**Background**

Toolrooms repair worn or chipped injection moulds and press tools by laser welding. Many of these tools weigh tonnes and can't be lifted onto a bench. We need a mobile 200 W pulsed laser repair welder that is wheeled to the tool. The operator watches the weld through a microscope on the head and feeds filler wire by hand.

**Goals**

- 200 W mean laser power, single pulses up to 90 J.
- Beam vertical at any work height from 600 to 1600 mm, at least 1200 mm out from the arm's main upright axis.
- At least 110 mm free between head and weld.
- One operator brings the head over the weld and makes it stay there with one control. Powered fine travel follows: 100 x 100 mm level and 700 mm upright, at 20 mm/s or more, in steps of 0.05 mm or finer.
- The head carries 2 kg of the customer's camera and lamp, in balance.
- The locked head stays put under a 60 N sideways push or a 200 N press down, and the machine doesn't tip.
- Nothing sinks or swings if the power fails.

**Constraints**

- Folded, it passes a doorway 900 mm wide and 2000 mm high and fits a goods lift 2 m deep.
- Mass at most 320 kg. The place where it is pushed takes 400 N.
- Supply: 400 V three-phase, five-pole 16 A socket, at most 7 kW. No cooling water from the building. Argon comes from the shop's bottle.
- Grinding dust and oil mist are normal.
- EN 60204-1 and EN ISO 11553-1 apply.
- 100 machines a year. This is a premium product: precision and service life come before price.

## Design

**What the arm has to hold**

The hard case is the arm straight out with someone leaning on the head. I plan for 1.56 m from the main upright axis to the beam. A 200 N press there gives 312 N m. The upper arm, its balance and the head come to about 72 kg, centred 0.43 m out, and add 304 N m. With the lower arm that makes about 640 N m for everything below.

Motors in every joint would need 100 to 230 N m each and would swing a heavy arm beside the operator's hands. So I split the job. The arm is set by hand and braked, and a cross table with a lift under it makes the fine moves.

**Getting 800 mm of lift out of a low cabinet**

The table's top lies at 217 mm and the deck at 910, so there are 693 mm for the lift. A single column with 800 mm of travel would leave its guides. I use two stages of 400 mm. A ball screw lifts a 150 mm square aluminium tube, and two 3 mm ropes over its sheaves lift an 80 x 80 x 6 steel column twice as far.

The carriages that guide each stage sit only 137 and 145 mm apart. The lift screw pushes up with about 2.5 kN, 107 mm behind the column's middle, and with the ropes that adds some 300 N m when the arm points forwards. 940 N m over 137 mm, shared by two sides, is 3.4 kN per carriage, against 11.4 kN rated. Play is the real danger, because it grows elevenfold at the head. The carriages are ordered with preload, and the column's are shimmed to the measured gap.

The masts are 25 x 157 mm plates. Standing free, with the arm swung to one side, each would lean by ML/EI = 320 N m x 0.508 m / (69 GPa x 204,000 mm⁴) = 0.0115 rad, which is 18 mm at the head. A 12 mm tie behind them makes a channel.

**Drives**

X and Y run on 20 mm rails with 16 x 5 ball screws. At speed, 1.25 N m gives 1.25 x 2π x 0.9 / 0.005 = 1400 N, far more than rolling friction and a hand's push. In the lift, 2.3 N m on a 4 mm lead gives 3250 N, or 1600 N at the column after the ropes. About 110 kg hangs there, 1080 N. That load turns the screw back with at most 1.4 N m, and a power-off brake of 3.2 N m holds it. The steppers run open loop from reference switches. On X and Y a lost step goes unnoticed by the controls, but the operator sees it in the microscope. On the lift the load could then run down, so a linear encoder reads the middle stage; below the motor's brake only 8 mm are free. Its magnetic scale is glued to the tube, and its head sits on the right mast. When the stage is 0.5 mm away from where the steps should have brought it, the motion board shuts the lift brake. How far the column sinks until the brake grips is still to be tested.

**Arm, balance and brakes**

The lower arm is a 100 x 84 x 5 aluminium box, welded to a flange and a drum. At its foot it sees about 590 N m over 45,200 mm³, or 13 MPa. Stiffness sets its size. Crossed-roller rings carry turret and elbow. The turret's load is about 2 x 640 / 0.124 = 10.3 kN, against 50.9 kN static.

A gas spring would balance the boom exactly at only one or two angles, and for one camera. A sliding counterweight of about 35 kg keeps it close to balance at every angle. Moved 65 mm back, it adds 22 N m, which is what 2 kg takes at 1.13 m. The price is mass.

Hand clamps at three joints can't be freed with one hand on the head. Instead, disc springs press each brake with 6500 N and oil opens them all from one key. At 200 bar the piston's 503 mm² gives 10 kN, against 8500 N from the lifted springs. With a friction of 0.28, still to be tested, the turret holds 6500 x 0.28 x 0.093 = 169 N m, the elbow 96 N m, and the tilt, with two shoes at 64 mm, 233 N m. The turret's and tilt's shoes hang on steel leaves, and the elbow's shoe sits on one, so none has play.

**Laser and head**

A laser in the cabinet with a fibre would lighten the boom. But the 90 J pulses would have to enter a fine fibre, which must then follow every joint. I put the resonator on a bench in the 128 mm boom tube, and the beam runs through hollow pivots in the head. The lamp takes up to 5.3 kW. 10 l/min pass lamp and rod side by side, at about 4 m/s in the lamp's 1 mm gap, and warm by about 8 K. A finned exchanger under the hood, rated 6.7 kW at 20 K, blows the heat out through louvres.

A 150 mm lens leaves 130 mm between protective glass and focus. Four mirrors sit on round caps. Each cap lies on an O-ring, so its screws steer the beam.

**Making a hundred a year**

That volume doesn't pay for moulds or dies. The frame is mostly 30 x 30 x 4 steel tube, sawn and welded, with a wall thick enough to tap M4 for the panels. Panels are 1.5 mm steel, laser-cut and, except for the rear one, folded. The 12 mm bed plate gets its rail seats milled after welding, since welding pulls it out of flat. Most arm and head pieces are turned or milled from 6061. Only the display housing, with its curved neck, is sintered in PA12. Rails, screws, motors, bearings, optics, pump, charger and hydraulic unit are bought.

**Lines through the joints**

Lamp leads, water, argon, oil and signals hang in a loop behind the lift, rise in the column, and pass the turret's 56 mm bore. There the oil leaves the bundle for the brakes, and the rest runs on through the elbow's 42 mm bore into the boom. The loop's bottom rises 400 mm with the lift's middle stage, so the leads of the lift's switch and encoder are clipped to the right mast and leave above the loop. No line crosses one of the arm's joints far from its axis, except the oil hose to the tilt brake and the short leads at the head.

**Assembly and service**

The welded frame gets its castors, tank and pump, then the cross table and the gear plates. The lift is built on the bench and bolted to the table from below, through key holes in bed and saddle. Shelves, panels and hood follow, then turret, arm, the balanced tilt housing, boom and head. Side doors open on breakers, drivers, filter and filler. Two screws free the pump chamber, which leaves by a boom window for a new lamp.

**Check against the brief**

- 200 W and 90 J: to be tested. The 40 mF bank gives 2.75 kJ per pulse, falling from 500 to 335 V.
- Reach and height: met. With the beam upright, the boom 34° down and the lift at the bottom, the focus is 507 mm above the floor and 1380 mm out. With the boom level it is 1560 mm out, and the lift carries it past 1600 mm high.
- Free distance: met, 130 mm.
- One control: met for the arm, where one key frees all three brakes; missed at the head. Its two swivels have 6.5 N m of drag, about what head and camera weigh on the tilt joint, so their set screws must be tightened with a hand key. Both need spring brakes on the same key, and the counterweight must grow.
- Fine travel: met for range and speed, 120 x 110 x 800 mm at 25 mm/s, and for level steps, 0.025 mm. Upright a full step is 0.04 mm, but friction in the carriages stretches the ropes before the column follows. That stretch must be worked out, and thicker ropes fitted if it swallows the step.
- 2 kg in balance: not shown. By estimate it takes the counterweight's whole travel to the rear, so the larger counterweight must leave some to spare.
- 60 N sideways: met by calculation at the arm, but at the head only with its set screws tight. The elbow is the arm's weakest joint and holds 96 / 1.155 = 83 N. At the protective glass the push has 60 x 0.17 = 10 N m on the head's swivel, which holds 22.5 with its set screw tight but 6.5 without, so it too waits for its spring brake.
- 200 N down: missed. The tilt brake has 233 N m against 225. The head's own tilt joint holds 22.5 N m, but the press and the head's weight ask for about 23 at the viewing axis, and more at the front edge. It slips; nothing breaks. At that edge the new brake must hold 200 x 0.123 + 6.5 = 31 N m. The tilt brake, at its limit there, needs stronger springs and a larger cylinder to lift them, as today's has only 18% to spare.
- Tipping: met by estimate. With the front feet run down, about 450 N m works forwards against 775 from the cabinet alone, and about 380 sideways against 600. On the castors it would be about 560 against 580 forwards, so the feet must be down for work. A switch at each foot must keep the arm's brakes shut until it stands on the floor.
- Power failure: met by design at the arm, where springs shut the brakes. The lift brake closes too, but its sink before that is untested. With its set screw loose, the head's tilt joint has no more drag than weight to hold, and needs the new brake.
- Doorway and lift: met, about 780 wide, 1570 high and 1750 long, with the castors trailing.
- Mass: missed. The estimates add up to about 350 kg, and the counterweight is a tenth of that. Panels and shelves must go to aluminium and the frame to thinner tube with rivet nuts, to lose at least 30 kg and whatever the head's brakes and larger counterweight add, and tipping be worked out again. On the castors only about 20 N m are to spare forwards, so the foot switches come first.
- 400 N push: met, 38 MPa in the 32 x 2 handle tube. All of it at one end pulls a bracket's M5 screw with at most 400 x 27 / 11 + 200 = 1.2 kN, and an 8.8 screw takes about 8.
- 7 kW: not shown, as the estimate leaves nothing to spare. At 90% efficiency the charger's full 6 kW would draw 6 / 0.9 = 6.7 kW. Pump, fans and simmer supply take 0.6 kW, and the drives' 350 W supply and the controls can draw 0.35 / 0.9 + 0.1 = 0.5 kW, which makes 7.8 kW. So the charger's output is set to (7 - 0.6 - 0.5) x 0.9 = 5.3 kW, and the mains draw and 200 W must be tested at that cap. This is a weak spot: if 90 J takes the bank's full 2.75 kJ, the cap leaves about 173 W. The pulse may take 5.3 x 90 / 200 = 2.39 kJ; if it needs more, reflector and resonator must be improved.
- No building water, argon from a bottle: met.
- Dust and oil mist: open. A bellows closes the deck, but the rear panel's slots have no filter, and the fans draw shop air through them past the electrical units. They need filter mats, and the cooling air worked out again, before the test.
- Both standards: to be tested. Stop, key, door interlock and cover switches drop a safety relay, which empties the bank in about 2 s.
- Service life: still to be worked out, first for the ropes on their 54 mm sheaves, the ball screws and the brake linings.
- Price: not costed.

**Next**

1. Work out the foot switches. Each must feel that its foot carries load, not only that it is run down. They hold up the release.
2. Then work out the head's brakes, which must fit round the hollow pivots, and with them the larger counterweight, larger tilt brake and lighter cabinet, before any is sold. The model below has none of the changes in this list yet.

design.py (build123d, millimetres) builds the pieces and their assembly, and ends with product, the parts list, where each made piece names the folder of its shop programs. Part 1 of 6:

FILE: design.py
"""Mobile 200 W pulsed laser repair welder: wheeled cabinet, motor-driven X, Y and Z, and a braked, hand-set arm."""
import math
from contextlib import contextmanager

from build123d import *


# ---- Cabinet: x = 0 is its rear face, y = 0 its middle
LENGTH, HALF, SKIN = 660, 300, 1.5
HOOD_Z, DECK_Z, WAIST_Z, SILL_Z = 1045, 910, 858, 205
HOOD_X, DECK_X, HOOD_RIM, RIM_MITRE = 190, 391, 50, 15
SLOPE = math.degrees(math.atan2(HOOD_Z - DECK_Z, DECK_X - HOOD_X))
WELL_X, WELL_R, WELL_HOLE_R = 480, 212, 197  # the round well in which the column moves
BELLOWS_BORE_R, BELLOWS_SCREW_R = 196, 204  # at the corners of X and Y the middle stage reaches a radius of 184
LOUVRE_W, LOUVRE_H, LOUVRE_PITCH, LOUVRE_Y0, LOUVRE_Y1 = 14, 9, 21, 30, 248
DOOR_Y, DOOR_CREASE_X, DOOR_FLAT_X, DOOR_END_X, DOOR_TOP_Z = 345, 353, 420, 570, 849
GRIP_X, GRIP_Z, GRIP_HOLE = 48, 555, 58
HINGE_GAP, HINGE_ZS, HINGE_L, HINGE_T, DOOR_RANGE, LATCH_RANGE = 6, (330, 760), 60, 2, (0, 92.5), (0, 90)
GUARD_Y, GUARD_IN_Y, GUARD_LOW_Z, GUARD_KNEE_Z, GUARD_FRONT_Z, GUARD_REAR_Z, GUARD_REAR_X = 365, 240, 187, 226, 425, 415, 96
CASTOR_XS, CASTOR_Y, CASTOR_H, CASTOR_TRAIL, WHEEL_D, CASTOR_PLATE_T, CASTOR_PLATE_END = (9, 658), 325, 195, 55, 166, 10, 56.5
HANDLE_X, HANDLE_Z, HANDLE_D, HANDLE_Y, HANDLE_PLATE_T = -44, 897, 32, 250, 10
HORN_X, HORN_Y, HORN_D, HORN_L, HORN_LEAN, HORN_FOOT_T = 17, 163, 24, 36, 35, 4
FENCE, FENCE_X, FENCE_Y, FENCE_LOW_Z, FENCE_TOP_Z, FENCE_RUNG_ZS, FENCE_STAY_Y, FENCE_FOOT_TURN = 25, 778, 320, 55, 905, (378, 610, 835), 110, 28
FENCE_WALL, HANDLE_WALL, BELLOWS_RING_T, DOUBLER_T = 2, 2, 3, 3
PANEL_AT, PANEL_LEAN, PANEL_L, PANEL_W, PANEL_T = (706, 0, 945), 31, 125, 200, 24

# ---- Welded frame
BAR, BAR_WALL, PANEL_THREAD = 30, 4, 4
BAR_Y, REAR_X, POST_X, FRONT_X = HALF - SKIN - BAR / 2, SKIN + BAR / 2, DOOR_END_X + BAR / 2, LENGTH - SKIN - BAR / 2
INNER_Y = BAR_Y - BAR / 2
SHELF_ZS, SHELF_T, HANDLE_RAIL_Z, HOOD_RAIL_Z, POST_TOP_Z = (458, 698), 4, 870, 1015, 1035
BED_Z, BED_T, SKIRT_T = 128, 12, 4
SEAT = 1  # rails and carriages lie on seats that are milled this deep
BED_SEAT_Z = BED_Z - SEAT

# ---- Cross table and column
COLUMN_X, X_RANGE, Y_RANGE, Z_TRAVEL = 495, (-75, 45), (-55, 55), 800
STAGE = Z_TRAVEL / 2
RAIL_20 = dict(length=360, width=20, height=17.5, waist=14.6, hole=6, head=9.5, sink=8.5, top=30, gap=4.6, wide=44, long=77.5, steel=50.5, holes=(36, 32), thread=5, deep=7)
RAIL_15 = dict(length=610, width=15, height=15, waist=11, hole=4.5, head=7.5, sink=5.3, top=28, gap=4.3, wide=34, long=61.4, steel=39.4, holes=(26, 26), thread=4, deep=6)
RAIL_PITCH, TABLE_T, BUFFER_D, BUFFER_H = 60, 15, 12, 15
SADDLE_Z = BED_SEAT_Z + RAIL_20["top"] + TABLE_T
TABLE_Z = SADDLE_Z + RAIL_20["top"] + TABLE_T
X_RAIL_X, X_RAIL_Y, X_BLOCK_XS = 420, 170, (COLUMN_X - 135, COLUMN_X + 15)
Y_RAIL_XS, Y_BLOCK_Y = (COLUMN_X - 100, COLUMN_X + 50), 65
LEAD, Z_LEAD, SCREW_D, XY_THREAD, Z_THREAD, NUT_PCD = 5, 4, 16, 230, 468, 38
DRIVE_W, DRIVE_L, BEARING_CAP_T, NUT_H, NUT_BLOCK_L = 60, 74, 4, 32, 40
DRIVE_H = RAIL_20["top"] + TABLE_T + NUT_H
X_SCREW_X, X_SCREW_Y, X_NUT, Y_SCREW_X, Y_SCREW_Y, Y_NUT, Z_SCREW_Z, Z_NUT = 260, -230, 120, COLUMN_X - 190, 115, 90, 436, 26
COUPLING_WINDOW_ZS, COUPLING_WINDOW_W = (-58, -44), 18
MOTOR_SIDE, MOTOR_PITCH, XY_MOTOR_L, Z_MOTOR_L = 56.4, 47.14, 76, 112  # NEMA 23
MIDDLE, MIDDLE_WALL, MIDDLE_Z0, MIDDLE_Z1, MAST_BLOCK_ZS = 150, 7, 278, 915, (725, 862)
COLUMN, COLUMN_WALL, COLUMN_Z0, COLUMN_Z1, MIDDLE_BLOCK_ZS, FOOT_T, FOOT_BORE, HEAD_SPIGOT = 80, 6, 290, 930, (735, 880), 10, 64, 4
MIDDLE_RAIL_Z, COLUMN_RAIL_Z = ((sum(zs) - STAGE) / 2 for zs in (MAST_BLOCK_ZS, MIDDLE_BLOCK_ZS))  # each rail is centred on the run of its carriages
PLATE_W, PLATE_T, PLATE_ZS, PLATE_PAD, PLATE_SHIM_T = 64, 10, (705, 910), (40, 34), 0.5  # the plates that hold the column's carriages
MAST_Y, MAST_T, MAST_X0, MAST_X1, MAST_TOP_Z, TIE_T = MIDDLE / 2 - SEAT + RAIL_15["top"], 25, COLUMN_X - 137, COLUMN_X + 20, 895, 12
TIE_SCREW_ZS, TIE_WINDOWS = (255, 345, 455, 595, 735, 870), ((-100, -30, 700, 800), (-75, -5, 270, 345))
ROPE_X, ROPE_D, SHEAVE_R, SHEAVE_Y, SHEAVE_Z, SHEAVE_W, SHEAVE_RIM, SHEAVE_PIN_D = COLUMN_X + 32, 3, 27, 78, 860, 10, 3, 8
FORK_W, FORK_L, FORK_H, FORK_SLOT, FORK_TONGUE = 25, 100, 13, (64, 11), (72, 6)
SWITCH_GAP, SWITCH_LEAD = 1.5, 5  # a reference switch answers this far before the buffer
CLIP_BORE, CLIP_RISE, CLIP_REACH = 30, 17.8, 24

# ---- Turret, lower arm and elbow
HEAD_D, HEAD_Z, TURRET_BEARING_Z, FLANGE_D, FLANGE_Z0, FLANGE_Z1 = 206, 957, 950, 214, 958, 986
DISC_Z, DISC_BORE, TURRET_BORE, NUT_RING_T = 947, 168, 56, 6
TURRET_RANGE, ELBOW_RANGE, TILT_RANGE = (-120, 170), (-183, 107), (-64, 2)
TURRET_BEARING = dict(bore=80, outside=165, width=22, pitch=124, inner_pcd=97, outer_pcd=148, count=10)
ARM_W, ARM_H, ARM_WALL, ARM_R, ARM_RISE, ARM_FOOT_X, ARM_REACH = 100, 84, 5, 8, 34, 35, 405
STAY_AT, STAY_L, STAY_LIFT = (61, -3), 260, 12
DRUM_D, DRUM_Z0, DRUM_Z1, DRUM_BORE, DRUM_CAP_T, ELBOW_BRAKE_Z, ELBOW_BRAKE_TURN, DRUM_FLAT = 138, 1180, 1240, 78, 15, 1205, -15, 65
ELBOW_BEARING = dict(bore=55, outside=120, width=15, pitch=85, inner_pcd=65, outer_pcd=105, count=8)
SPINDLE_TOP_Z, SPINDLE_BORE, DRUM_RING_T, ELBOW_STOP_R = 1298, 42, 7, 42.5
DRUM_RIM_D, DRUM_RIM_Z, DRUM_SEAT_D = 126, DRUM_Z1 + 3, ELBOW_BEARING["outside"] + 0.02  # a rim centres the bearing and takes the brake's thrust
DUCT_W, DUCT_H, DUCT_X0, HOSE_SLOT_W, HOSE_SLOT_X = 56, 32, 290, 46, 320
ARM_PIN_D, ARM_PIN_L, ARM_PIN_OUT, PIN_PRESS, BRAKE_SEAT_W = 8, 30, 7, 0.02, 42  # pin holes are reamed PIN_PRESS small
BRAKE_DRUM_D, BRAKE_DRUM_Z, BRAKE_DRUM_H, ELBOW_SHOE_D, ELBOW_LINING_T = 106, 1189, 32, 30, 5
BRAKE_L, BRAKE_W, BRAKE_H, BRAKE_CAP_T, BRAKE_CHAMFER = 50, 36, 34.5, 10, 5
BRAKE_BORE, STEM_D, BRAKE_FLOOR, PISTON_Z, BRAKE_LIFT, KEY_HOLE = 28, 12, 6, (10, 15.5), 0.4, 4.5
BRAKE_RELIEF_D, BRAKE_RELIEF = 30, 0.8  # room for the elbow's leaf to give way from the drum
SHOE_R, SHOE_W, LINING_T, LEAF_T, SHOE_PLATE_T, SHOE_ARC, LEAF_FREE_ARC, LEAF_ARC = 93, 16, 4, 0.5, 6, 6.5, 14, 23.5
TURRET_BRAKE_R, TURRET_BRAKE_TURN = 93, 140

ELBOW_TURN, BOOM_PITCH, HEAD_DIP = 13, 30, 60
TILT_X, TILT_Z, TILT_R, RING_HALF, RING_NOSE_R = 29, 1390, 88, 29, 72
TILT_BRAKE_R, TILT_BRAKE_Y, TILT_BRAKE_TURN = 64, 19, 115
RING_RECESS, BOWL_NOTCH = dict(turns=(125, 185), width=8, depth=8), dict(turn=60, d=12, depth=14)
BOWL_Y0, BOWL_Y1, BOWL_Y2, BOWL_FLAT = 30, 64, 93, 74
TILT_BEARING, TILT_SEAT_D, TILT_HUB_D = (60, 78, 10), 77.98, 60.02  # N7 and m5
RING_WINDOW_W, RING_WINDOW_H, TILT_STOP_R, TILT_STOP_TURN = 34, 92, 48, 172
BOWL_BORE, BOWL_TIE_R, BOWL_TIE_SEAT, COLLAR_PIN_L = 26, 22, 45, 20
ROD_D, ROD_Y, ROD_X0, ROD_X1, ROD_SLOT_ZS, ROD_SLOT_W, ROD_SLOT_FLOOR = 36, 56, -52, -392, (30, 68), 12, 10
ROD_SPIGOT_D, ROD_SPIGOT_L, ROD_SCREW_X, KEYWAY_W, KEYWAY_FLOOR, WEIGHT_SLIDE = 24, 29, -36, 10, 13, (-65, 10)
WEIGHT_X, WEIGHT_Z, WEIGHT_D, WEIGHT_SEAM, WEIGHT_HALF = -331, 24, 180, 131, 197
WEIGHT_CORE, WEIGHT_BORE, WEIGHT_WEB, WEIGHT_CLAMP_X, WEIGHT_STOP_GRIP = 78, 172, 10, -315, 35  # the drum is solid over both rods
BOOM_D, BOOM_WALL, BOOM_X0, BOOM_X1, BOOM_RING_D, SPIGOT_L = 128, 3, 108, 971, 135, 16
BOOM_SEAT_D = 123  # the tube is bored at both ends for the spigots
COVER_T, COVER_ARC, COVER_SCREW_XS, COVER_SCREW_TURN, COVER_END_SCREW_X = 1, 104, (241, 541, 841), 45, 150
TRACK_W, TRACK_H, TRACK_REBATE, SLIDER_X0, SLIDER_X1, SLIDER_SLOT_W, SLIDER_NECK_W = 20, 14, 4, 690, 835, 20.2, 15
CAP_T, CAP_DS = 3, dict(weight=120, tilt=95, objective=66, mirror=50)

# ---- Resonator
WINDOW_W, WINDOWS = 56, ((180, 555), (580, 830))
BEAM_Y, BENCH_Z, BENCH_W, BENCH_T, BENCH_X0, BENCH_X1, BENCH_POST_XS = -24, -26, 90, 10, 126, 945, (255, 560, 915)
MIRROR_XS, CHAMBER_X, SHUTTER_X, EXPANDER_X, IGNITER_X, COVER_SWITCH_X = (215, 600), 390, 660, 790, 610, 693
CHAMBER_L, CHAMBER_W, CHAMBER_H, CHAMBER_BORE, CHAMBER_END_T, GLAND_PLATE_T = 158, 50, 48, 32, 10, 2
CHAMBER_STOP_L, CHAMBER_STOP, CHAMBER_PORT_X, FLOW_TUBE_D, FLOW_BORES = 90, 12, 70, 25, (7, 12)
LASER_ROD_D, LASER_ROD_L, LAMP_D, LAMP_ARC, LAMP_GLASS_L, LAMP_L, LAMP_CAP_XS, CHAMBER_YS = 6, 190, 10, 130, 250, 276, (117, 147), (-7, 5)

# ---- Head
NECK_X, NECK_HALF, KNUCKLE_R, KNUCKLE_W, KNUCKLE_CHAMFER, JOURNAL_D, JOURNAL_L, SHIM_T = 1043, 31, 36, 50, 4, 25, 12, 0.5
HEAD_W, HEAD_R, VIEW_X, VIEW_Y, VIEW_TOP_Z, VIEW_LOW_Z = 52, 40, 83, 26, 80, -84
OBJECTIVE_R, OBJECTIVE_W, OBJECTIVE_SEAT, BARREL_D, BARREL_L, FOCAL_LENGTH = 42, 60, 46, 66, 40, 150
DISPLAY_L, DISPLAY_W, DISPLAY_T = 128, 86, 22
SWIVEL_RANGE, HEAD_RANGE, OBJECTIVE_RANGE = (-45, 45), (0, 95), (-10, 70)
STOP_R, STOP_TURN, SWIVEL_STOP_TURN, OBJECTIVE_STOP_R, OBJECTIVE_STOP_TURN, STOP_DEPTH = 30, -30, 55, 35, 200, 4
HEAD_PIN_D, HEAD_PIN_L, PIVOT_THREAD_L, PAD_D, PAD_L, SPRING_D, SPRING_H = 5, 20, 15, 4.8, 5, 50, 1.7
VIEW_BORE, COMBINER_D, SCOPE_SPIGOT_D, BARREL_SPIGOT_D = 36, 40, 44, 41  # both eyes' paths lie in VIEW_BORE, from binocular to lens
OBJECTIVE_JOURNAL_D, OBJECTIVE_WEB, PIVOT_FLANGE_D, PIVOT_FLANGE_T, RING_NUT_D, RING_NUT_H = 40, 10, 62, 4, 46, 4
MIRROR_DEPTH, MIRROR_GAP, GLASS_THREAD_D, GLASS_THREAD_L, RING_LIGHT_ZS = 23, 1.5, 62, 6, (26, 31)

UP, DOWN, FORE, AFT, FAR, NEAR = (0, 0, 1), (0, 0, -1), (1, 0, 0), (-1, 0, 0), (0, 1, 0), (0, -1, 0)
SIDES = (-1, 1)
PITCH = {3: 0.5, 4: 0.7, 5: 0.8, 6: 1, 8: 1.25, 10: 1.5, 12: 1.75, 16: 2, 20: 1.5, 30: 1.5}
CLEAR = {3: 3.4, 4: 4.5, 5: 5.5, 6: 6.6, 8: 9, 10: 11, 12: 13.5}
SOCKET = {3: 6.5, 4: 8.2, 5: 9.5, 6: 11, 8: 15}
ON_FLOOR, UNDER = (Align.CENTER, Align.CENTER, Align.MIN), (Align.CENTER, Align.CENTER, Align.MAX)
CUT = Mode.SUBTRACT


# ---------------------------------------------------------------- places and features
def sin(degrees):
    return math.sin(math.radians(degrees))


def cos(degrees):
    return math.cos(math.radians(degrees))


def spot(x=0, y=0, z=0, way=UP, along=None):
    """A place whose z axis is `way`: out of the face, toward a screw's head."""
    return Location(Plane((x, y, z), x_dir=along or (FAR if abs(way[0]) > 0.9 else FORE if abs(way[0]) < 1e-9 else Vector(FAR).cross(Vector(way))), z_dir=way))


def grid(xs, ys, zs, way=UP):
    return [spot(x, y, z, way) for x in xs for y in ys for z in zs]


def circle_of(radius, turns, z=0, way=UP):
    turns = [360 * k / turns for k in range(turns)] if isinstance(turns, int) else turns
    return [spot(radius * cos(a), radius * sin(a), z, way) for a in turns]


def radial(radius, turns, z):
    return [Rot(0, 0, a) * spot(radius, 0, z, FORE) for a in turns]


def both(size):
    return (-size, size)


def on(frames, places):
    return [frame * place for frame in (frames if isinstance(frames, list) else [frames]) for place in places]


def within(frame, places):
    return on(frame.inverse(), places)


def lifted(places, by):
    return [place * Pos(0, 0, by) for place in places]


def reverse(places):
    return [place * Rot(180, 0, 0) for place in places]


def block(x0, x1, y0, y1, z0, z1, mode=Mode.ADD):
    with Locations(((x0 + x1) / 2, (y0 + y1) / 2, (z0 + z1) / 2)):
        Box(abs(x1 - x0), abs(y1 - y0), abs(z1 - z0), mode=mode)


def boss(places, d, height):
    with Locations(*places):
        Cylinder(d / 2, height, align=ON_FLOOR)


def drill(places, d, depth, above=0):
    with Locations(*lifted(places, above)):
        Cylinder(d / 2, depth + above, align=UNDER, mode=CUT)


def tap(places, d, depth, above=0):
    """A blind thread, with its core hole three pitches deeper."""
    drill(places, d, depth, above)
    drill(places, d - PITCH[d], depth + 3 * PITCH[d])


def counterbore(places, d, grip, sink):
    """For socket screws that go into `places` through `grip` of metal, with their heads `sink` deep."""
    drill(lifted(places, grip), CLEAR[d], grip)
    drill(lifted(places, grip + sink), SOCKET[d], sink)


def outline(points, plane=Plane.XY, radius=0):
    with BuildSketch(plane) as sketch:
        with BuildLine():
            Polyline(*points, close=True)
        make_face()
        if radius:
            fillet(sketch.vertices(), radius)
    return sketch.sketch


def turned(*points, mode=Mode.ADD):
    """Revolves a half section of (radius, z) points."""
    revolve(outline(points, Plane.XZ), Axis.Z, mode=mode)


def sleeve(bore, outside, z0, z1):
    turned((bore / 2, z0), (outside / 2, z0), (outside / 2, z1), (bore / 2, z1))


def box_section(w, h, wall, radius):
    with BuildSketch() as sketch:
        RectangleRounded(w, h, radius)
        RectangleRounded(w - 2 * wall, h - 2 * wall, radius - wall, mode=CUT)
    return sketch.sketch


def slots(plane, ends, width):
    with BuildSketch(plane) as sketch:
        for a, b in ends:
            SlotCenterPoint(((a[0] + b[0]) / 2, (a[1] + b[1]) / 2), b, width)
    return sketch.sketch


def pocket(places, length, width, depth, radius):
    for place in places:
        with BuildSketch(Plane(place)) as sketch:
            RectangleRounded(length, width, radius)
        extrude(sketch.sketch, -depth, mode=CUT)


def arc_slot(place, radius, start, end, width, depth):
    """The groove in which a stop pin runs from one angle to another."""
    with BuildSketch(Plane(place)) as sketch:
        with BuildLine() as line:
            CenterArc((0, 0), radius, start, end - start)
        SlotArc(line.edge(), width)
    extrude(sketch.sketch, -depth, mode=CUT)


def folded(inside, *facets, t=SKIN, gap=0.1):
    """Sheet metal from the flat facets of its outer skin. Each facet is (corners, the facet it is bent from); `inside`
    lies behind the first. Bends have an inner radius of t, and facets that only meet are set back to an open corner."""
    corners = [[Vector(p) for p in points] for points, _ in facets]
    middles = [sum(points, Vector()) / len(points) for points in corners]
    rims = [list(zip(points, points[1:] + points[:1])) for points in corners]
    senses = [sum((a.cross(b) for a, b in rim), Vector()).normalized() for rim in rims]
    inward = lambda k, a, b: senses[k].cross(b - a).normalized()
    lies_on = lambda p, a, b: abs((p - a).length + (b - p).length - (b - a).length) < 1e-3
    meeting = lambda k, j: [(m, n) for m, (a, b) in enumerate(rims[k]) for n, (c, d) in enumerate(rims[j])
                            if (b - a).normalized().cross((d - c).normalized()).length < 1e-3 and (lies_on((a + b) / 2, c, d) or lies_on((c + d) / 2, a, b))]
    normals = [senses[0] * (1 if senses[0].dot(middles[0] - Vector(inside)) > 0 else -1)]
    setbacks, bends = [[0] * len(rim) for rim in rims], []
    for k, (_, parent) in enumerate(facets[1:], 1):
        (m, n), = meeting(k, parent)
        onward, out = inward(k, *rims[k][m]), -inward(parent, *rims[parent][n])
        normals.append(out.cross(normals[parent]).cross(onward).normalized())
        angle, convex = out.get_angle(onward), onward.dot(normals[parent]) < 0
        setbacks[k][m] = setbacks[parent][n] = (2 * t if convex else t) * math.tan(math.radians(angle / 2))
        bends.append((k, m, parent, n, angle, convex, out))
    for k in range(len(facets)):
        for j in range(k):
            if facets[k][1] != j:
                for m, n in meeting(k, j):
                    setbacks[k][m] = setbacks[j][n] = gap + t * math.tan(math.radians(normals[k].get_angle(normals[j]) / 2))
    trimmed = []
    for k, rim in enumerate(rims):
        points = []
        for m, (a, b) in enumerate(rim):
            u, v = inward(k, *rim[m - 1]), inward(k, a, b)
            p, q, c = setbacks[k][m - 1], setbacks[k][m], u.dot(v)
            points.append(a + u * ((p - c * q) / (1 - c * c)) + v * ((q - c * p) / (1 - c * c)))
        trimmed.append(points + points[:1])
    solids = [Solid.extrude(Face(Wire.make_polygon(points[:-1])), normal * -t) for points, normal in zip(trimmed, normals)]
    for k, m, parent, n, angle, convex, out in bends:
        start, way, up = trimmed[parent][n], (trimmed[parent][n + 1] - trimmed[parent][n]).normalized(), normals[parent]
        spans = [sorted((p - start).dot(way) for p in edge) for edge in (trimmed[parent][n:n + 2], trimmed[k][m:m + 2])]
        a, b = start + way * max(spans[0][0], spans[1][0]), start + way * min(spans[0][1], spans[1][1])
        hinge = Axis(a + up * (-2 * t if convex else t), up.cross(out) if convex else out.cross(up))
        solids.append(Solid.revolve(Face(Wire.make_polygon([a, b, b - up * t, a - up * t])), angle, hinge))
    return solids[0].fuse(*solids[1:], tol=1e-4).clean()


def rolled(radius, t, arc, z0, z1, below=None):
    """A rolled strip about z, its middle toward +x; `below` is a plane that trims its upper edge."""
    line = Edge.make_three_point_arc(*[(radius * cos(a), radius * sin(a), z0) for a in (-arc / 2, 0, arc / 2)])
    face = Face.extrude(line, (0, 0, z1 - z0))
    if below:
        face = (face - Solid.make_box(2000, 2000, 1000, below.shift_origin(below.from_local_coords((-1000, -1000, 0))))).face()
    return Solid.thicken(face, t if face.normal_at().X > 0 else -t)


# ---------------------------------------------------------------- frames of the links
TURRET = Pos(COLUMN_X, 0, 0)
ARM = TURRET * Pos(ARM_FOOT_X, 0, FLANGE_Z1) * Rot(0, -ARM_RISE, 0)
DRUM = TURRET * Pos(ARM_REACH, 0, 0)
ELBOW = DRUM * Rot(0, 0, ELBOW_TURN)
TILT = ELBOW * Pos(TILT_X, 0, TILT_Z)
BOOM = TILT * Rot(0, -BOOM_PITCH, 0)
NECK = BOOM * Pos(NECK_X, 0, 0)
HEAD = NECK * Rot(0, HEAD_DIP, 0)
LEVEL = NECK * Rot(0, BOOM_PITCH, 0)
OBJECTIVE = HEAD * Pos(VIEW_X, 0, VIEW_LOW_Z)
VIEW = HEAD * Pos(VIEW_X, VIEW_Y, VIEW_TOP_Z)
SLOPE_FACE = Pos(HOOD_X, 0, HOOD_Z) * Rot(0, SLOPE, 0)
PANEL = Pos(PANEL_AT) * Rot(0, PANEL_LEAN, 0)

# ---------------------------------------------------------------- frame and cabinet
RAIL_Z, SILL_MID_Z = WAIST_Z - BAR / 2, SILL_Z + BAR / 2
HINGES = {s: [spot(DOOR_END_X - HINGE_GAP / 2, s * HALF, z, (0, 0, s), AFT) for z in HINGE_ZS] for s in SIDES}  # x along the door, y into the cabinet
HINGE_HOLES = grid([-HINGE_GAP / 2], [HALF - BAR_Y], both(18), FORE)
HINGE_SCREWS = {s: on(HINGES[s], HINGE_HOLES) for s in SIDES}
VENT_SCREWS = {s: grid([SKIN], [s * BAR_Y], (885, 965), AFT) + grid((60, 300), [s * (HALF - SKIN)], [RAIL_Z], (0, s, 0)) for s in SIDES}
HOOD_SCREWS = grid([SKIN], (-200, 0, 200), [HOOD_RAIL_Z], AFT)
DECK_SCREWS = grid([LENGTH - SKIN], both(220), [875], FORE)
REAR_SCREWS = grid([SKIN], both(180), (SILL_MID_Z, HANDLE_RAIL_Z), AFT)
FRONT_SCREWS = grid([LENGTH - SKIN], both(200), (SILL_MID_Z, RAIL_Z), FORE)
CONSOLE_SCREWS = grid([LENGTH - SKIN], both(60), [RAIL_Z], FORE)
SHELF_SCREWS = {z: grid((70, 220), both(BAR_Y), [z]) for z in SHELF_ZS}
COOLER_SCREWS = grid((75, 175), both(BAR_Y), [WAIST_Z])
GEAR_PLATE_SCREWS = {s: grid((290, 510), [s * INNER_Y], (SHELF_ZS[0] - BAR / 2, RAIL_Z), (0, -s, 0)) for s in SIDES}
FRAME_THREADS = HOOD_SCREWS + DECK_SCREWS + REAR_SCREWS + FRONT_SCREWS + CONSOLE_SCREWS + COOLER_SCREWS + [
    place for screws in (HINGE_SCREWS, VENT_SCREWS, SHELF_SCREWS, GEAR_PLATE_SCREWS) for places in screws.values() for place in places]
HANDLE_SCREWS = grid([SKIN], both(HANDLE_Y + HANDLE_PLATE_T / 2), (HANDLE_RAIL_Z - 5.5, HANDLE_RAIL_Z + 5.5), FORE)

SILLS = grid([SKIN], both(BAR_Y), [SILL_MID_Z], FORE)
REAR_POSTS = grid([REAR_X], both(BAR_Y), [SILL_Z + BAR])
FRONT_POSTS = grid([POST_X], both(BAR_Y), [SILL_Z + BAR])
TOP_RAILS = grid([SKIN + BAR], both(BAR_Y), [RAIL_Z], FORE)
SIDE_RAILS = grid([SKIN + BAR], both(BAR_Y), [z - BAR / 2 for z in SHELF_ZS], FORE)
CROSS_RAILS = [spot(REAR_X, -INNER_Y, SILL_MID_Z, FAR), spot(FRONT_X, -INNER_Y, SILL_MID_Z, FAR, AFT)]
HANDLE_RAIL, HOOD_RAIL, FRONT_RAIL = spot(REAR_X, -INNER_Y, HANDLE_RAIL_Z, FAR), spot(REAR_X, -INNER_Y, HOOD_RAIL_Z, FAR), spot(FRONT_X, -INNER_Y, WAIST_Z, FAR)
CASTORS = [Pos(x, s * CASTOR_Y, CASTOR_H) for x in CASTOR_XS for s in SIDES]
CASTOR_PLATES = [spot(x, s * CASTOR_Y, CASTOR_H + CASTOR_PLATE_T / 2, (0, 0, s * end), (end, 0, 0)) for x, end in zip(CASTOR_XS, SIDES) for s in SIDES]
GUARD_SCREWS = grid([CASTOR_PLATE_END], (-50, 10), [0], FORE)


def frame_tube(length, places, h=BAR):
    """A frame member, tapped through its wall wherever a panel or shelf is screwed to one of its copies."""
    on_wall = lambda p: 0 < p.Z < length and abs(max(abs(p.X) - BAR / 2, abs(p.Y) - h / 2)) < 0.01
    with BuildPart() as tube:
        extrude(box_section(BAR, h, BAR_WALL, BAR_WALL + 1), length)
        drill([hole for place in places for hole in within(place, FRAME_THREADS) if on_wall(hole.position)], PANEL_THREAD, BAR_WALL)
    return tube.part


def make_sill():
    with BuildPart() as sill:
        extrude(box_section(BAR, BAR, BAR_WALL, BAR_WALL + 1), LENGTH - 3 * SKIN)
    return sill.part


def make_rear_post():
    return frame_tube(POST_TOP_Z - SILL_Z - BAR, REAR_POSTS)


def make_front_post():
    return frame_tube(WAIST_Z - SILL_Z - 2 * BAR, FRONT_POSTS)


def make_top_rail():
    return frame_tube(LENGTH - 3 * SKIN - BAR, TOP_RAILS)


def make_side_rail():
    return frame_tube(POST_X - REAR_X - BAR, SIDE_RAILS)


def make_cross_rail():
    return frame_tube(2 * INNER_Y, CROSS_RAILS)


def make_hood_rail():
    return frame_tube(2 * INNER_Y, [HOOD_RAIL])


def make_front_rail():
    return frame_tube(2 * INNER_Y, [FRONT_RAIL], 2 * BAR)


def make_handle_rail():
    with BuildPart() as rail:
        add(frame_tube(2 * INNER_Y, [HANDLE_RAIL]))
        counterbore(within(HANDLE_RAIL, HANDLE_SCREWS), 5, BAR_WALL, BAR - BAR_WALL)  # the heads pass the inner wall and bear on the outer
    return rail.part


def make_castor_plate():
    with BuildPart() as plate:
        extrude(outline([(-60, -80), (CASTOR_PLATE_END, -80), (CASTOR_PLATE_END, 35), (-60, 35)], radius=5), CASTOR_PLATE_T / 2, both=True)
        drill([spot(z=CASTOR_PLATE_T / 2)], CLEAR[12], CASTOR_PLATE_T)
        tap(GUARD_SCREWS, 5, 11)
    return plate.part


def make_skirt():
    low = BED_Z - BED_T - 6
    with BuildPart() as skirt:
        extrude(outline([(135, SILL_Z), (135, 154), (160, 134), (160, low), (508, low), (508, 132), (DOOR_END_X, 189), (DOOR_END_X, SILL_Z)]), SKIRT_T / 2, both=True)
    return skirt.part


RIM_KNEE, RIM_FOOT = (HOOD_X - RIM_MITRE, HOOD_Z - HOOD_RIM), (DECK_X - RIM_MITRE, WAIST_Z + 1)
HORNS = grid([HORN_X], both(HORN_Y), [HOOD_Z])
STOP_BUTTON = spot(85, 0, HOOD_Z)
KEY_SWITCH, JOYSTICK_SOCKET = SLOPE_FACE * spot(165, 250), SLOPE_FACE * spot(140, -241)
BELLOWS_SCREWS = on(Pos(WELL_X, 0, 0), circle_of(BELLOWS_SCREW_R, [22.5 + 45 * k for k in range(8)], DECK_Z))


# The louvres come in pairs, and the lower ones give way to the well. Their lips are welded into the slots, which a press brake can't reach
LIP_STARTS = {"Long lip": LOUVRE_Y0, "Middle lip": 90, "Short lip": 132}
LOUVRE_ROWS = [(Pos(47 + k * LOUVRE_PITCH, 0, HOOD_Z), "Long lip") for k in range(7)] + [
    (SLOPE_FACE * Pos(33 + k * LOUVRE_PITCH, 0, 0), name) for k, name in enumerate(("Long lip", *LIP_STARTS))]
LOUVRES = {name: [row * spot(y=s * (start + LOUVRE_Y1) / 2) for row, own in LOUVRE_ROWS if own == name for s in SIDES] for name, start in LIP_STARTS.items()}


def louvre_lip(name):
    half = (LOUVRE_Y1 - LIP_STARTS[name]) / 2 - 0.3
    side = [(half, -SKIN), (half, SKIN), (half + SKIN - LOUVRE_H, LOUVRE_H)]
    with BuildPart() as lip:
        extrude(outline(side + [(-y, z) for y, z in side[::-1]], Plane.YZ), SKIN, dir=AFT)
    return lip.part


def make_long_lip():
    return louvre_lip("Long lip")


def make_middle_lip():
    return louvre_lip("Middle lip")


def make_short_lip():
    return louvre_lip("Short lip")


def make_hood():
    facets = [([(0, -HALF, HOOD_Z), (HOOD_X, -HALF, HOOD_Z), (HOOD_X, HALF, HOOD_Z), (0, HALF, HOOD_Z)], None),
              ([(HOOD_X, -HALF, HOOD_Z), (DECK_X, -HALF, DECK_Z), (DECK_X, HALF, DECK_Z), (HOOD_X, HALF, HOOD_Z)], 0),
              ([(0, -HALF, HOOD_Z), (0, HALF, HOOD_Z), (0, HALF, RIM_KNEE[1]), (0, -HALF, RIM_KNEE[1])], 0)]
    for y in both(HALF):
        facets += [([(0, y, HOOD_Z), (HOOD_X, y, HOOD_Z), (RIM_KNEE[0], y, RIM_KNEE[1]), (0, y, RIM_KNEE[1])], 0),
                   ([(HOOD_X, y, HOOD_Z), (DECK_X, y, DECK_Z), (RIM_FOOT[0], y, RIM_FOOT[1]), (RIM_KNEE[0], y, RIM_KNEE[1])], 1)]
    with BuildPart() as hood:
        add(folded((100, 0, 0), *facets))
        for name, places in LOUVRES.items():
            with Locations(*places):
                Box(LOUVRE_W, LOUVRE_Y1 - LIP_STARTS[name], SKIN, align=(Align.MAX, Align.CENTER, Align.MAX), mode=CUT)
        with BuildSketch(Plane(SLOPE_FACE)):
            with Locations(((WELL_X - HOOD_X) / cos(SLOPE), 0)):
                Ellipse(WELL_R / cos(SLOPE), WELL_R)
            with Locations(((DECK_X - HOOD_X) / cos(SLOPE), 0)):  # its lip clears the deck's round middle
                Rectangle(6, 2 * (WELL_HOLE_R + 3))
        extrude(amount=-SKIN, mode=CUT)
        drill(lifted(HOOD_SCREWS, SKIN), CLEAR[PANEL_THREAD], SKIN)
        drill(HORNS, CLEAR[5], SKIN)
        drill([STOP_BUTTON], 16.2, SKIN)
        drill([KEY_SWITCH, JOYSTICK_SOCKET], 19.2, SKIN)
    return hood.part


def make_deck():
    nose_y = math.sqrt((WELL_R + 5) ** 2 - (LENGTH - WELL_X - 2 * SKIN) ** 2)
    facets = [([(DECK_X, -HALF, DECK_Z), (LENGTH, -HALF, DECK_Z), (LENGTH, HALF, DECK_Z), (DECK_X, HALF, DECK_Z)], None)]
    for s in SIDES:
        y, low = s * HALF, RIM_FOOT[1]
        facets += [([(DECK_X, y, DECK_Z), (LENGTH, y, DECK_Z), (LENGTH, y, low), (RIM_FOOT[0], y, low)], 0),
                   ([(LENGTH, y, DECK_Z), (LENGTH, s * (nose_y + 3), DECK_Z), (LENGTH, s * (nose_y + 3), low), (LENGTH, y, low)], 0)]
    with BuildPart() as deck:
        add(folded((WELL_X, 0, 0), *facets))
        with BuildSketch(Plane.XY.offset(DECK_Z)):
            with Locations((WELL_X, 0)):
                Circle(WELL_R + 2)
        extrude(amount=-SKIN)
        drill([spot(WELL_X, 0, DECK_Z)], 2 * WELL_HOLE_R, SKIN)
        drill(lifted(DECK_SCREWS, SKIN), CLEAR[PANEL_THREAD], SKIN)
        drill(BELLOWS_SCREWS, 5.4, SKIN)  # for self-clinching nuts M4
    return deck.part


SCOOP, NOSE = spot(WELL_X, 0, DECK_Z, UP, AFT), spot(WELL_X, 0, DECK_Z - SKIN)


def make_well_wall():
    with BuildPart() as wall:
        add(rolled(WELL_R, SKIN, 122, 0, 100, Plane(SCOOP.inverse() * SLOPE_FACE * Pos(0, 0, -SKIN))))
    return wall.part


def make_deck_nose():
    with BuildPart() as nose:
        add(rolled(WELL_R, SKIN, 62, RIM_FOOT[1] - DECK_Z + SKIN, 0))
    return nose.part


def vent_panel(s):
    y, top = s * HALF, RIM_KNEE[1] - 1
    with BuildPart() as panel:
        add(folded((100, 0, 900),
                   ([(0, y, WAIST_Z - 27), (DOOR_CREASE_X, y, WAIST_Z - 27), (RIM_FOOT[0] - 2, y, WAIST_Z + 1), (RIM_KNEE[0] - 1, y, top), (0, y, top)], None),
                   ([(0, y, WAIST_Z + 1), (0, s * INNER_Y, WAIST_Z + 1), (0, s * INNER_Y, top), (0, y, top)], 0)))
        spans = [((0, 0.28), (0.48, 1)), *[((0, 1),)] * 8, ((0, 0.66), (0.86, 1))]  # a bridge crosses the first slot and the last
        vents = [[(16 + 16.5 * k + 50 * share, 982 - 34 * share) for share in span] for k, parts in enumerate(spans) for span in parts]
        extrude(slots(Plane.XZ.offset(-y), vents, 6), 2 * SKIN, both=True, mode=CUT)
        drill(lifted(VENT_SCREWS[s], SKIN), CLEAR[PANEL_THREAD], SKIN)
    return panel.part


def make_right_vent_panel():
    return vent_panel(-1)


def make_left_vent_panel():
    return vent_panel(1)


DOOR_GRIPS = {s: spot(GRIP_X, s * DOOR_Y, GRIP_Z, (0, s, 0)) for s in SIDES}


def door(s):
    out, flat, lip, top, notch_x, notch_z = s * DOOR_Y, s * HALF, s * (HALF + 1), WAIST_Z - 1, GUARD_REAR_X + 2, GUARD_REAR_Z + 2
    share, edge = 1 - 1 / (DOOR_Y - HALF), DOOR_END_X - HINGE_GAP
    lip_x, lip_z = DOOR_CREASE_X + share * (DOOR_FLAT_X - DOOR_CREASE_X), DOOR_TOP_Z + share * (top - DOOR_TOP_Z)
    with BuildPart() as panel:
        add(folded((100, 0, 500),
                   ([(0, out, notch_z), (notch_x, out, notch_z), (notch_x, out, SILL_Z), (DOOR_CREASE_X, out, SILL_Z), (DOOR_CREASE_X, out, DOOR_TOP_Z), (0, out, DOOR_TOP_Z)], None),
                   ([(DOOR_CREASE_X, out, SILL_Z), (DOOR_FLAT_X, flat, SILL_Z), (DOOR_FLAT_X, flat, top), (DOOR_CREASE_X, out, DOOR_TOP_Z)], 0),
                   ([(DOOR_FLAT_X, flat, SILL_Z), (edge, flat, SILL_Z), (edge, flat, top), (DOOR_FLAT_X, flat, top)], 1),
                   ([(0, out, DOOR_TOP_Z), (DOOR_CREASE_X, out, DOOR_TOP_Z), (lip_x, lip, lip_z), (0, lip, lip_z)], 0),
                   ([(0, out, notch_z), (0, s * INNER_Y, notch_z), (0, s * INNER_Y, DOOR_TOP_Z - 3), (0, out, DOOR_TOP_Z - 3)], 0)))
        drill([DOOR_GRIPS[s]], GRIP_HOLE + 0.3, SKIN)
    return panel.part


def make_right_door():
    return door(-1)


def make_left_door():
    return door(1)


BOW_HANDLE = spot(LENGTH, -245, 615, FORE, UP)
BOW_SCREWS = on(BOW_HANDLE, grid(both(48), [0], [0], DOWN))
PANEL_LEAD = spot(LENGTH, 0, 790, FORE)


def make_front_panel():
    low, top, back = SILL_Z + 1, WAIST_Z - 1, DOOR_END_X
    with BuildPart() as panel:
        add(folded((0, 0, 500), ([(LENGTH, -HALF, low), (LENGTH, HALF, low), (LENGTH, HALF, top), (LENGTH, -HALF, top)], None),
                   *[([(LENGTH, y, low), (back, y, low), (back, y, top), (LENGTH, y, top)], 0) for y in both(HALF)]))
        drill(lifted(FRONT_SCREWS + CONSOLE_SCREWS, SKIN), CLEAR[PANEL_THREAD], SKIN)
        drill(lifted(BOW_SCREWS, SKIN), CLEAR[5], SKIN)
        drill([PANEL_LEAD], 24, SKIN)
    return panel.part


MAINS_GLAND, MAIN_SWITCH, ARGON_INLET = spot(0, -225, 590, AFT), spot(0, 215, 660, AFT), spot(0, 205, 380, AFT)
PEDAL_SOCKET, INTERLOCK_SOCKET = spot(0, 205, 530, AFT), spot(0, 205, 585, AFT)


def make_rear_panel():
    with BuildPart() as panel:
        block(0, SKIN, 1 - INNER_Y, INNER_Y - 1, SILL_Z + 1, RIM_KNEE[1] - 1)
        vents = [((y - 60, z), (y + 60, z)) for y in both(80) for z in (*range(270, 420, 20), *range(720, 840, 20))]
        extrude(slots(Plane.YZ, vents, 8), SKIN, mode=CUT)
        drill(lifted(REAR_SCREWS, SKIN), CLEAR[PANEL_THREAD], SKIN)
        drill(HANDLE_SCREWS, CLEAR[5], SKIN)
        drill([MAINS_GLAND], 25.4, SKIN)
        drill([MAIN_SWITCH], 22.4, SKIN)
        drill([PEDAL_SOCKET, INTERLOCK_SOCKET, ARGON_INLET], 19.2, SKIN)
    return panel.part


def wheel_guard(end, s):
    """The blue guard over a castor: end is 1 at the front and -1 at the rear."""
    axle = CASTOR_XS[end > 0]
    tip = axle + end * (CASTOR_PLATE_END + SKIN)
    root, face, top, top_y = (DOOR_END_X, LENGTH + 3, GUARD_FRONT_Z, s * (HALF + 2)) if end > 0 else (GUARD_REAR_X, -3, GUARD_REAR_Z, s * DOOR_Y)
    out, inner, wall, knee, low = s * GUARD_Y, s * GUARD_IN_Y, s * (HALF + 0.5), GUARD_KNEE_Z, GUARD_LOW_Z
    cheek = [(root, top_y, top), (root, out, knee), (root, out, low), (root, wall, low), (root, wall, top)]
    with BuildPart() as guard:
        add(folded((axle, 0, 0),
                   ([(root, top_y, top), (face, top_y, top), (tip, out, knee), (root, out, knee)], None),
                   ([(root, out, knee), (tip, out, knee), (tip, out, low), (root, out, low)], 0),
                   ([(face, top_y, top), (face, inner, top), (tip, inner, knee), (tip, out, knee)], 0),
                   ([(tip, out, knee), (tip, inner, knee), (tip, inner, low), (tip, out, low)], 2),
                   (cheek if end < 0 else [(root, s * (HALF + 2 + 0.2 * (GUARD_Y - HALF - 2)), top - 0.2 * (top - knee)), *cheek[1:4], (root, wall, top - 0.2 * (top - knee))], 0)))
        drill(lifted(on(CASTOR_PLATES[2 * (end > 0) + (s > 0)], GUARD_SCREWS), SKIN), CLEAR[5], SKIN)
    return guard.part


def make_right_rear_guard():
    return wheel_guard(-1, -1)


def make_left_rear_guard():
    return wheel_guard(-1, 1)


def make_right_front_guard():
    return wheel_guard(1, -1)


def make_left_front_guard():
    return wheel_guard(1, 1)


HANDLE_BRACKETS = [spot(HANDLE_X, s * (HANDLE_Y + HANDLE_PLATE_T / 2), HANDLE_Z, NEAR) for s in SIDES]
HANDLE_ENDS = [spot(HANDLE_X, s * (HANDLE_Y + HANDLE_PLATE_T), HANDLE_Z, (0, s, 0)) for s in SIDES]


def make_handle_bracket():
    foot = HANDLE_RAIL_Z - HANDLE_Z
    with BuildPart() as bracket:
        with BuildSketch():
            Circle(HANDLE_D / 2 + 6)
            add(outline([(-12, -17), (-HANDLE_X, foot - 26), (-HANDLE_X, foot + 16), (14, 16)]))
            Circle(HANDLE_D / 2 + 0.15, mode=CUT)
        extrude(amount=HANDLE_PLATE_T / 2, both=True)
        tap(within(HANDLE_BRACKETS[0], lifted(HANDLE_SCREWS[:2], -SKIN)), 5, 12)
    return bracket.part


def make_handle_bar():
    with BuildPart() as bar:
        sleeve(HANDLE_D - 2 * HANDLE_WALL, HANDLE_D, 0, 2 * (HANDLE_Y + HANDLE_PLATE_T))
    return bar.part


HORN_AXIS = Rot(0, -HORN_LEAN, 0)


def make_horn():
    with BuildPart() as horn:
        with Locations((0, 0, -HORN_D)):
            Cylinder(HORN_D / 2, HORN_L + HORN_D, align=ON_FLOOR)
        split(bisect_by=Plane(HORN_AXIS.inverse()))
        tap([HORN_AXIS.inverse() * spot(way=DOWN)], 5, 9)
        tap([spot(z=HORN_L)], 6, 12)
    return horn.part


def make_horn_foot():
    with BuildPart() as foot:
        extrude(outline([(-14, -13), (24, -13), (24, 13), (-14, 13)], radius=8), HORN_FOOT_T)
        drill([spot(z=HORN_FOOT_T)], CLEAR[5], HORN_FOOT_T)
    return foot.part


def make_horn_doubler():
    with BuildPart() as doubler:
        extrude(outline([(-13, -35), (16, -35), (16, 35), (-13, 35)], radius=4), DOUBLER_T, dir=DOWN)
        drill([spot()], CLEAR[5], DOUBLER_T)
    return doubler.part


PANEL_SCREWS = [place for s in SIDES for place in grid((30, 80), [s * PANEL_W / 2], [-PANEL_T / 2], (0, s, 0))]


def make_console():
    y, x, top, low = PANEL_W / 2 + SKIN, LENGTH + SKIN, WAIST_Z - 2, 770
    edge = [(PANEL * Pos(along, 0, down)).position for along, down in ((15, -4), (95, -4), (95, -PANEL_T))]
    cheek = [(LENGTH, low), (LENGTH, top), (LENGTH + 16, top), *[(p.X, p.Z) for p in edge], (735, 858), (735, low)]
    with BuildPart() as console:
        add(folded((2 * LENGTH, 0, top), ([(LENGTH, -y, low), (LENGTH, y, low), (LENGTH, y, top), (LENGTH, -y, top)], None),
                   *[([(a, side, b) for a, b in cheek], 0) for side in both(y)]))
        drill(lifted(CONSOLE_SCREWS, 2 * SKIN), CLEAR[PANEL_THREAD], SKIN)
        drill(lifted(on(PANEL, PANEL_SCREWS), SKIN), CLEAR[4], SKIN)
        drill([spot(x, 0, PANEL_LEAD.position.Z, FORE)], 24, SKIN)
    return console.part


# the black tube fence in front of the cabinet; its feet are run down to the floor for work, and keep the raised arm from tipping the machine
FENCE_STAY_Z, FENCE_STAY_X = BED_Z - BED_T - FENCE / 2, 600
FENCE_SCREWS = grid((615, 642), both(FENCE_STAY_Y), [BED_Z - BED_T], DOWN)
FENCE_STAYS = grid([FENCE_STAY_X], both(FENCE_STAY_Y), [FENCE_STAY_Z], FORE)
FENCE_FEET = [Pos(FENCE_X, s * FENCE_Y, FENCE_LOW_Z - FENCE / 2) * Rot(0, 0, -s * FENCE_FOOT_TURN) * spot(25, 0, 0, AFT) for s in SIDES]
FENCE_FOOT_BOLT, FENCE_FOOT_L, FENCE_HORN_L, LEVELLING_L = spot(0, -FENCE / 2, 85, NEAR), 150, 90, 65
LEVELLING_H = 9  # run up, the feet clear the floor by 21


def fence_tube(length):
    extrude(box_section(FENCE, FENCE, FENCE_WALL, FENCE_WALL + 1), length)


def make_fence_post():
    with BuildPart() as post:
        fence_tube(FENCE_TOP_Z - FENCE_LOW_Z)
    return post.part


def make_fence_rung():
    with BuildPart() as rung:
        fence_tube(2 * FENCE_Y - FENCE)
    return rung.part


def make_fence_horn():
    with BuildPart() as horn:
        fence_tube(FENCE_HORN_L)
    return horn.part


def make_fence_stay():  # stays and feet are solid bar
    with BuildPart() as stay:
        Box(FENCE, FENCE, FENCE_X - FENCE / 2 - FENCE_STAY_X, align=ON_FLOOR)
        drill(within(FENCE_STAYS[0], lifted(FENCE_SCREWS[::2], FENCE)), CLEAR[8], FENCE)
    return stay.part


def make_fence_foot():
    with BuildPart() as foot:
        Box(FENCE, FENCE, FENCE_FOOT_L, align=ON_FLOOR)
        drill([FENCE_FOOT_BOLT], 10, FENCE)
    return foot.part


def make_bellows_ring():
    with BuildPart() as ring:
        sleeve(2 * BELLOWS_BORE_R, 2 * WELL_R - 4, 0, BELLOWS_RING_T)
        drill(within(Pos(WELL_X, 0, DECK_Z - BELLOWS_RING_T), BELLOWS_SCREWS), CLEAR[4], BELLOWS_RING_T)
    return ring.part


# shelves and plates for the supply, cooling and controls
def feet(length, width):
    return grid(both(length / 2), both(width / 2), [0])


TANK, PUMP = spot(108, 70, BED_Z), spot(108, -100, BED_Z)
CHARGER, BANK = spot(145, -125, SHELF_ZS[0] + SHELF_T), spot(145, 125, SHELF_ZS[0] + SHELF_T)
OIL_UNIT, SIMMER = spot(145, -125, SHELF_ZS[1] + SHELF_T), spot(145, 125, SHELF_ZS[1] + SHELF_T)
TANK_FEET, PUMP_FEET, RACK_FEET = feet(110, 176), feet(90, 90), feet(194, 170)
PILLAR_L = 75  # the gear plates stand off the frame, with their units toward the doors
GEAR_Y = INNER_Y - PILLAR_L

NEAR_GEAR, FAR_GEAR = (lambda x, z, along=FORE: spot(x, -GEAR_Y, z, NEAR, along)), (lambda x, z: spot(x, GEAR_Y, z, FAR))
SUPPLY_48, SUPPLY_24, DRIVERS, BOARD = NEAR_GEAR(400, 522), FAR_GEAR(400, 522), [NEAR_GEAR(x, 650) for x in (315, 400, 485)], NEAR_GEAR(400, 777, AFT)
DIN_RAIL, ARGON_VALVE, DUMP_UNIT = FAR_GEAR(400, 763), FAR_GEAR(300, 625), FAR_GEAR(430, 625)
DUMP_FEET, FILTER = grid(both(57), [0], [0]), spot(0, 90, 150, FAR)
SUPPLY_FEET, DRIVER_FEET, DIN_FEET, VALVE_FEET = feet(228, 50), grid([0], both(55), [0]), grid(both(110), [0], [0]), grid(both(24), [0], [0])
BOARD_L, BOARD_W, BOARD_T, BOARD_LIFT = 160, 100, 1.6, 10
BOARD_FEET = feet(BOARD_L - 10, BOARD_W - 10)


def make_shelf():
    x0, x1, y, rim = SKIN + BAR + 2, 253, HALF - 4, INNER_Y - 2
    with BuildPart() as shelf:
        add(folded((100, 0, -10), ([(x0, -y, SHELF_T), (x1, -y, SHELF_T), (x1, y, SHELF_T), (x0, y, SHELF_T)], None),
                   ([(x1, -rim, SHELF_T), (x1, rim, SHELF_T), (x1, rim, 25), (x1, -rim, 25)], 0), t=SHELF_T))
        level = Pos(0, 0, SHELF_ZS[0])
        drill(within(level, lifted(SHELF_SCREWS[SHELF_ZS[0]], SHELF_T)), CLEAR[PANEL_THREAD], SHELF_T)
        drill(within(level, on([CHARGER, BANK], RACK_FEET)), 4, SHELF_T)
        extrude(slots(Plane.XY, [((60, side), (220, side)) for side in (-248, 0, 248)], 24), SHELF_T, mode=CUT)  # ways for air, hoses and cables
    return shelf.part


def gear_plate(s, threads):
    block(262, 536, s * (GEAR_Y - SHELF_T), s * GEAR_Y, SHELF_ZS[0] - BAR + 3, WAIST_Z - 3)
    drill(lifted(GEAR_PLATE_SCREWS[s], PILLAR_L + SHELF_T), CLEAR[PANEL_THREAD], SHELF_T)
    drill(threads, 4, SHELF_T)


def make_drive_plate():
    with BuildPart() as plate:
        gear_plate(-1, on(SUPPLY_48, SUPPLY_FEET) + on(DRIVERS, DRIVER_FEET))
        drill(on(BOARD, BOARD_FEET), 3, SHELF_T)
    return plate.part


def make_mains_plate():
    with BuildPart() as plate:
        gear_plate(1, on(SUPPLY_24, SUPPLY_FEET) + on(DIN_RAIL, DIN_FEET) + on(ARGON_VALVE, VALVE_FEET) + on(DUMP_UNIT, DUMP_FEET))
    return plate.part


COOLER, COOLER_HALF, COOLER_H, FAN_H = spot(125, 0, WAIST_Z), 88, 84, 51
COOLER_PORTS, BAFFLE_SCREWS = grid([COOLER_HALF], both(215), [25], FORE), grid([COOLER_HALF], both(150), [31], FORE)
BAFFLE_LEAD, BAFFLE_TOP, BAFFLE_REACH, GUTTER_W, GUTTER_ZS = spot(COOLER_HALF + SKIN, 76, 100, FORE), 117, 162, 37, (-8, 4)


def make_air_baffle():
    """Shuts the room over the fans, so that warm air leaves by all the louvres and doesn't come round again. Its shelf catches what drops through them,
    and its gutter leads drips from the cooler's hoses past the electrics."""
    x, wide, narrow, lip, (low, brim) = COOLER_HALF, HALF - 5, INNER_Y - 3, COOLER_HALF + GUTTER_W, GUTTER_ZS
    side = [(narrow, low), (narrow, 3), (wide, 3), (wide, BAFFLE_TOP)]
    with BuildPart() as baffle:
        add(folded((lip, 0, 50), ([(x, y, z) for y, z in side] + [(x, -y, z) for y, z in side[::-1]], None),
                   ([(x, -wide, BAFFLE_TOP), (x, wide, BAFFLE_TOP), (BAFFLE_REACH, wide, BAFFLE_TOP), (BAFFLE_REACH, -wide, BAFFLE_TOP)], 0),
                   ([(x, -narrow, low), (x, narrow, low), (lip, narrow, low), (lip, -narrow, low)], 0),
                   ([(lip, -narrow, low), (lip, narrow, low), (lip, narrow, brim), (lip, -narrow, brim)], 2)))
        drill([spot(WELL_X - COOLER.position.X, 0, BAFFLE_TOP)], 2 * (WELL_R + 3), SKIN)
        drill(lifted(COOLER_PORTS, SKIN), 17, SKIN)
        drill(lifted(BAFFLE_SCREWS, SKIN), CLEAR[4], SKIN)
        drill([BAFFLE_LEAD], 20, SKIN)
    return baffle.part


# every door and panel has an earth stud, and a strap to one of the frame's
REAR_POST_STUDS = {s: spot(SKIN + BAR, s * BAR_Y, 950, FORE) for s in SIDES}
FRONT_POST_STUDS = {s: spot(POST_X, s * INNER_Y, 790, (0, -s, 0)) for s in SIDES}
LOW_STUD = spot(SKIN + BAR, -BAR_Y, 790, FORE)
DOOR_STUDS, VENT_STUDS = ({s: spot(x, s * (HALF - SKIN), z, (0, -s, 0)) for s in SIDES} for x, z in ((522, 740), (100, 910)))
REAR_STUD, FRONT_STUD, HOOD_STUD = spot(SKIN, -215, 790, FORE), spot(LENGTH - SKIN, 230, 790, AFT), spot(100, 275, HOOD_Z - SKIN, DOWN)


def make_motion_board():
    with BuildPart() as board:
        with BuildSketch():
            Rectangle(BOARD_L, BOARD_W)
        extrude(amount=BOARD_T)
        drill(lifted(BOARD_FEET, BOARD_T), 3.2, BOARD_T)
    return board.part


# ---------------------------------------------------------------- cross table and column
def rail_holes(rail):
    count = int((rail["length"] - 14) // RAIL_PITCH) + 1
    return [spot((k - (count - 1) / 2) * RAIL_PITCH) for k in range(count)]


def block_holes(rail):
    return grid(both(rail["holes"][0] / 2), both(rail["holes"][1] / 2), [rail["top"]], UP)
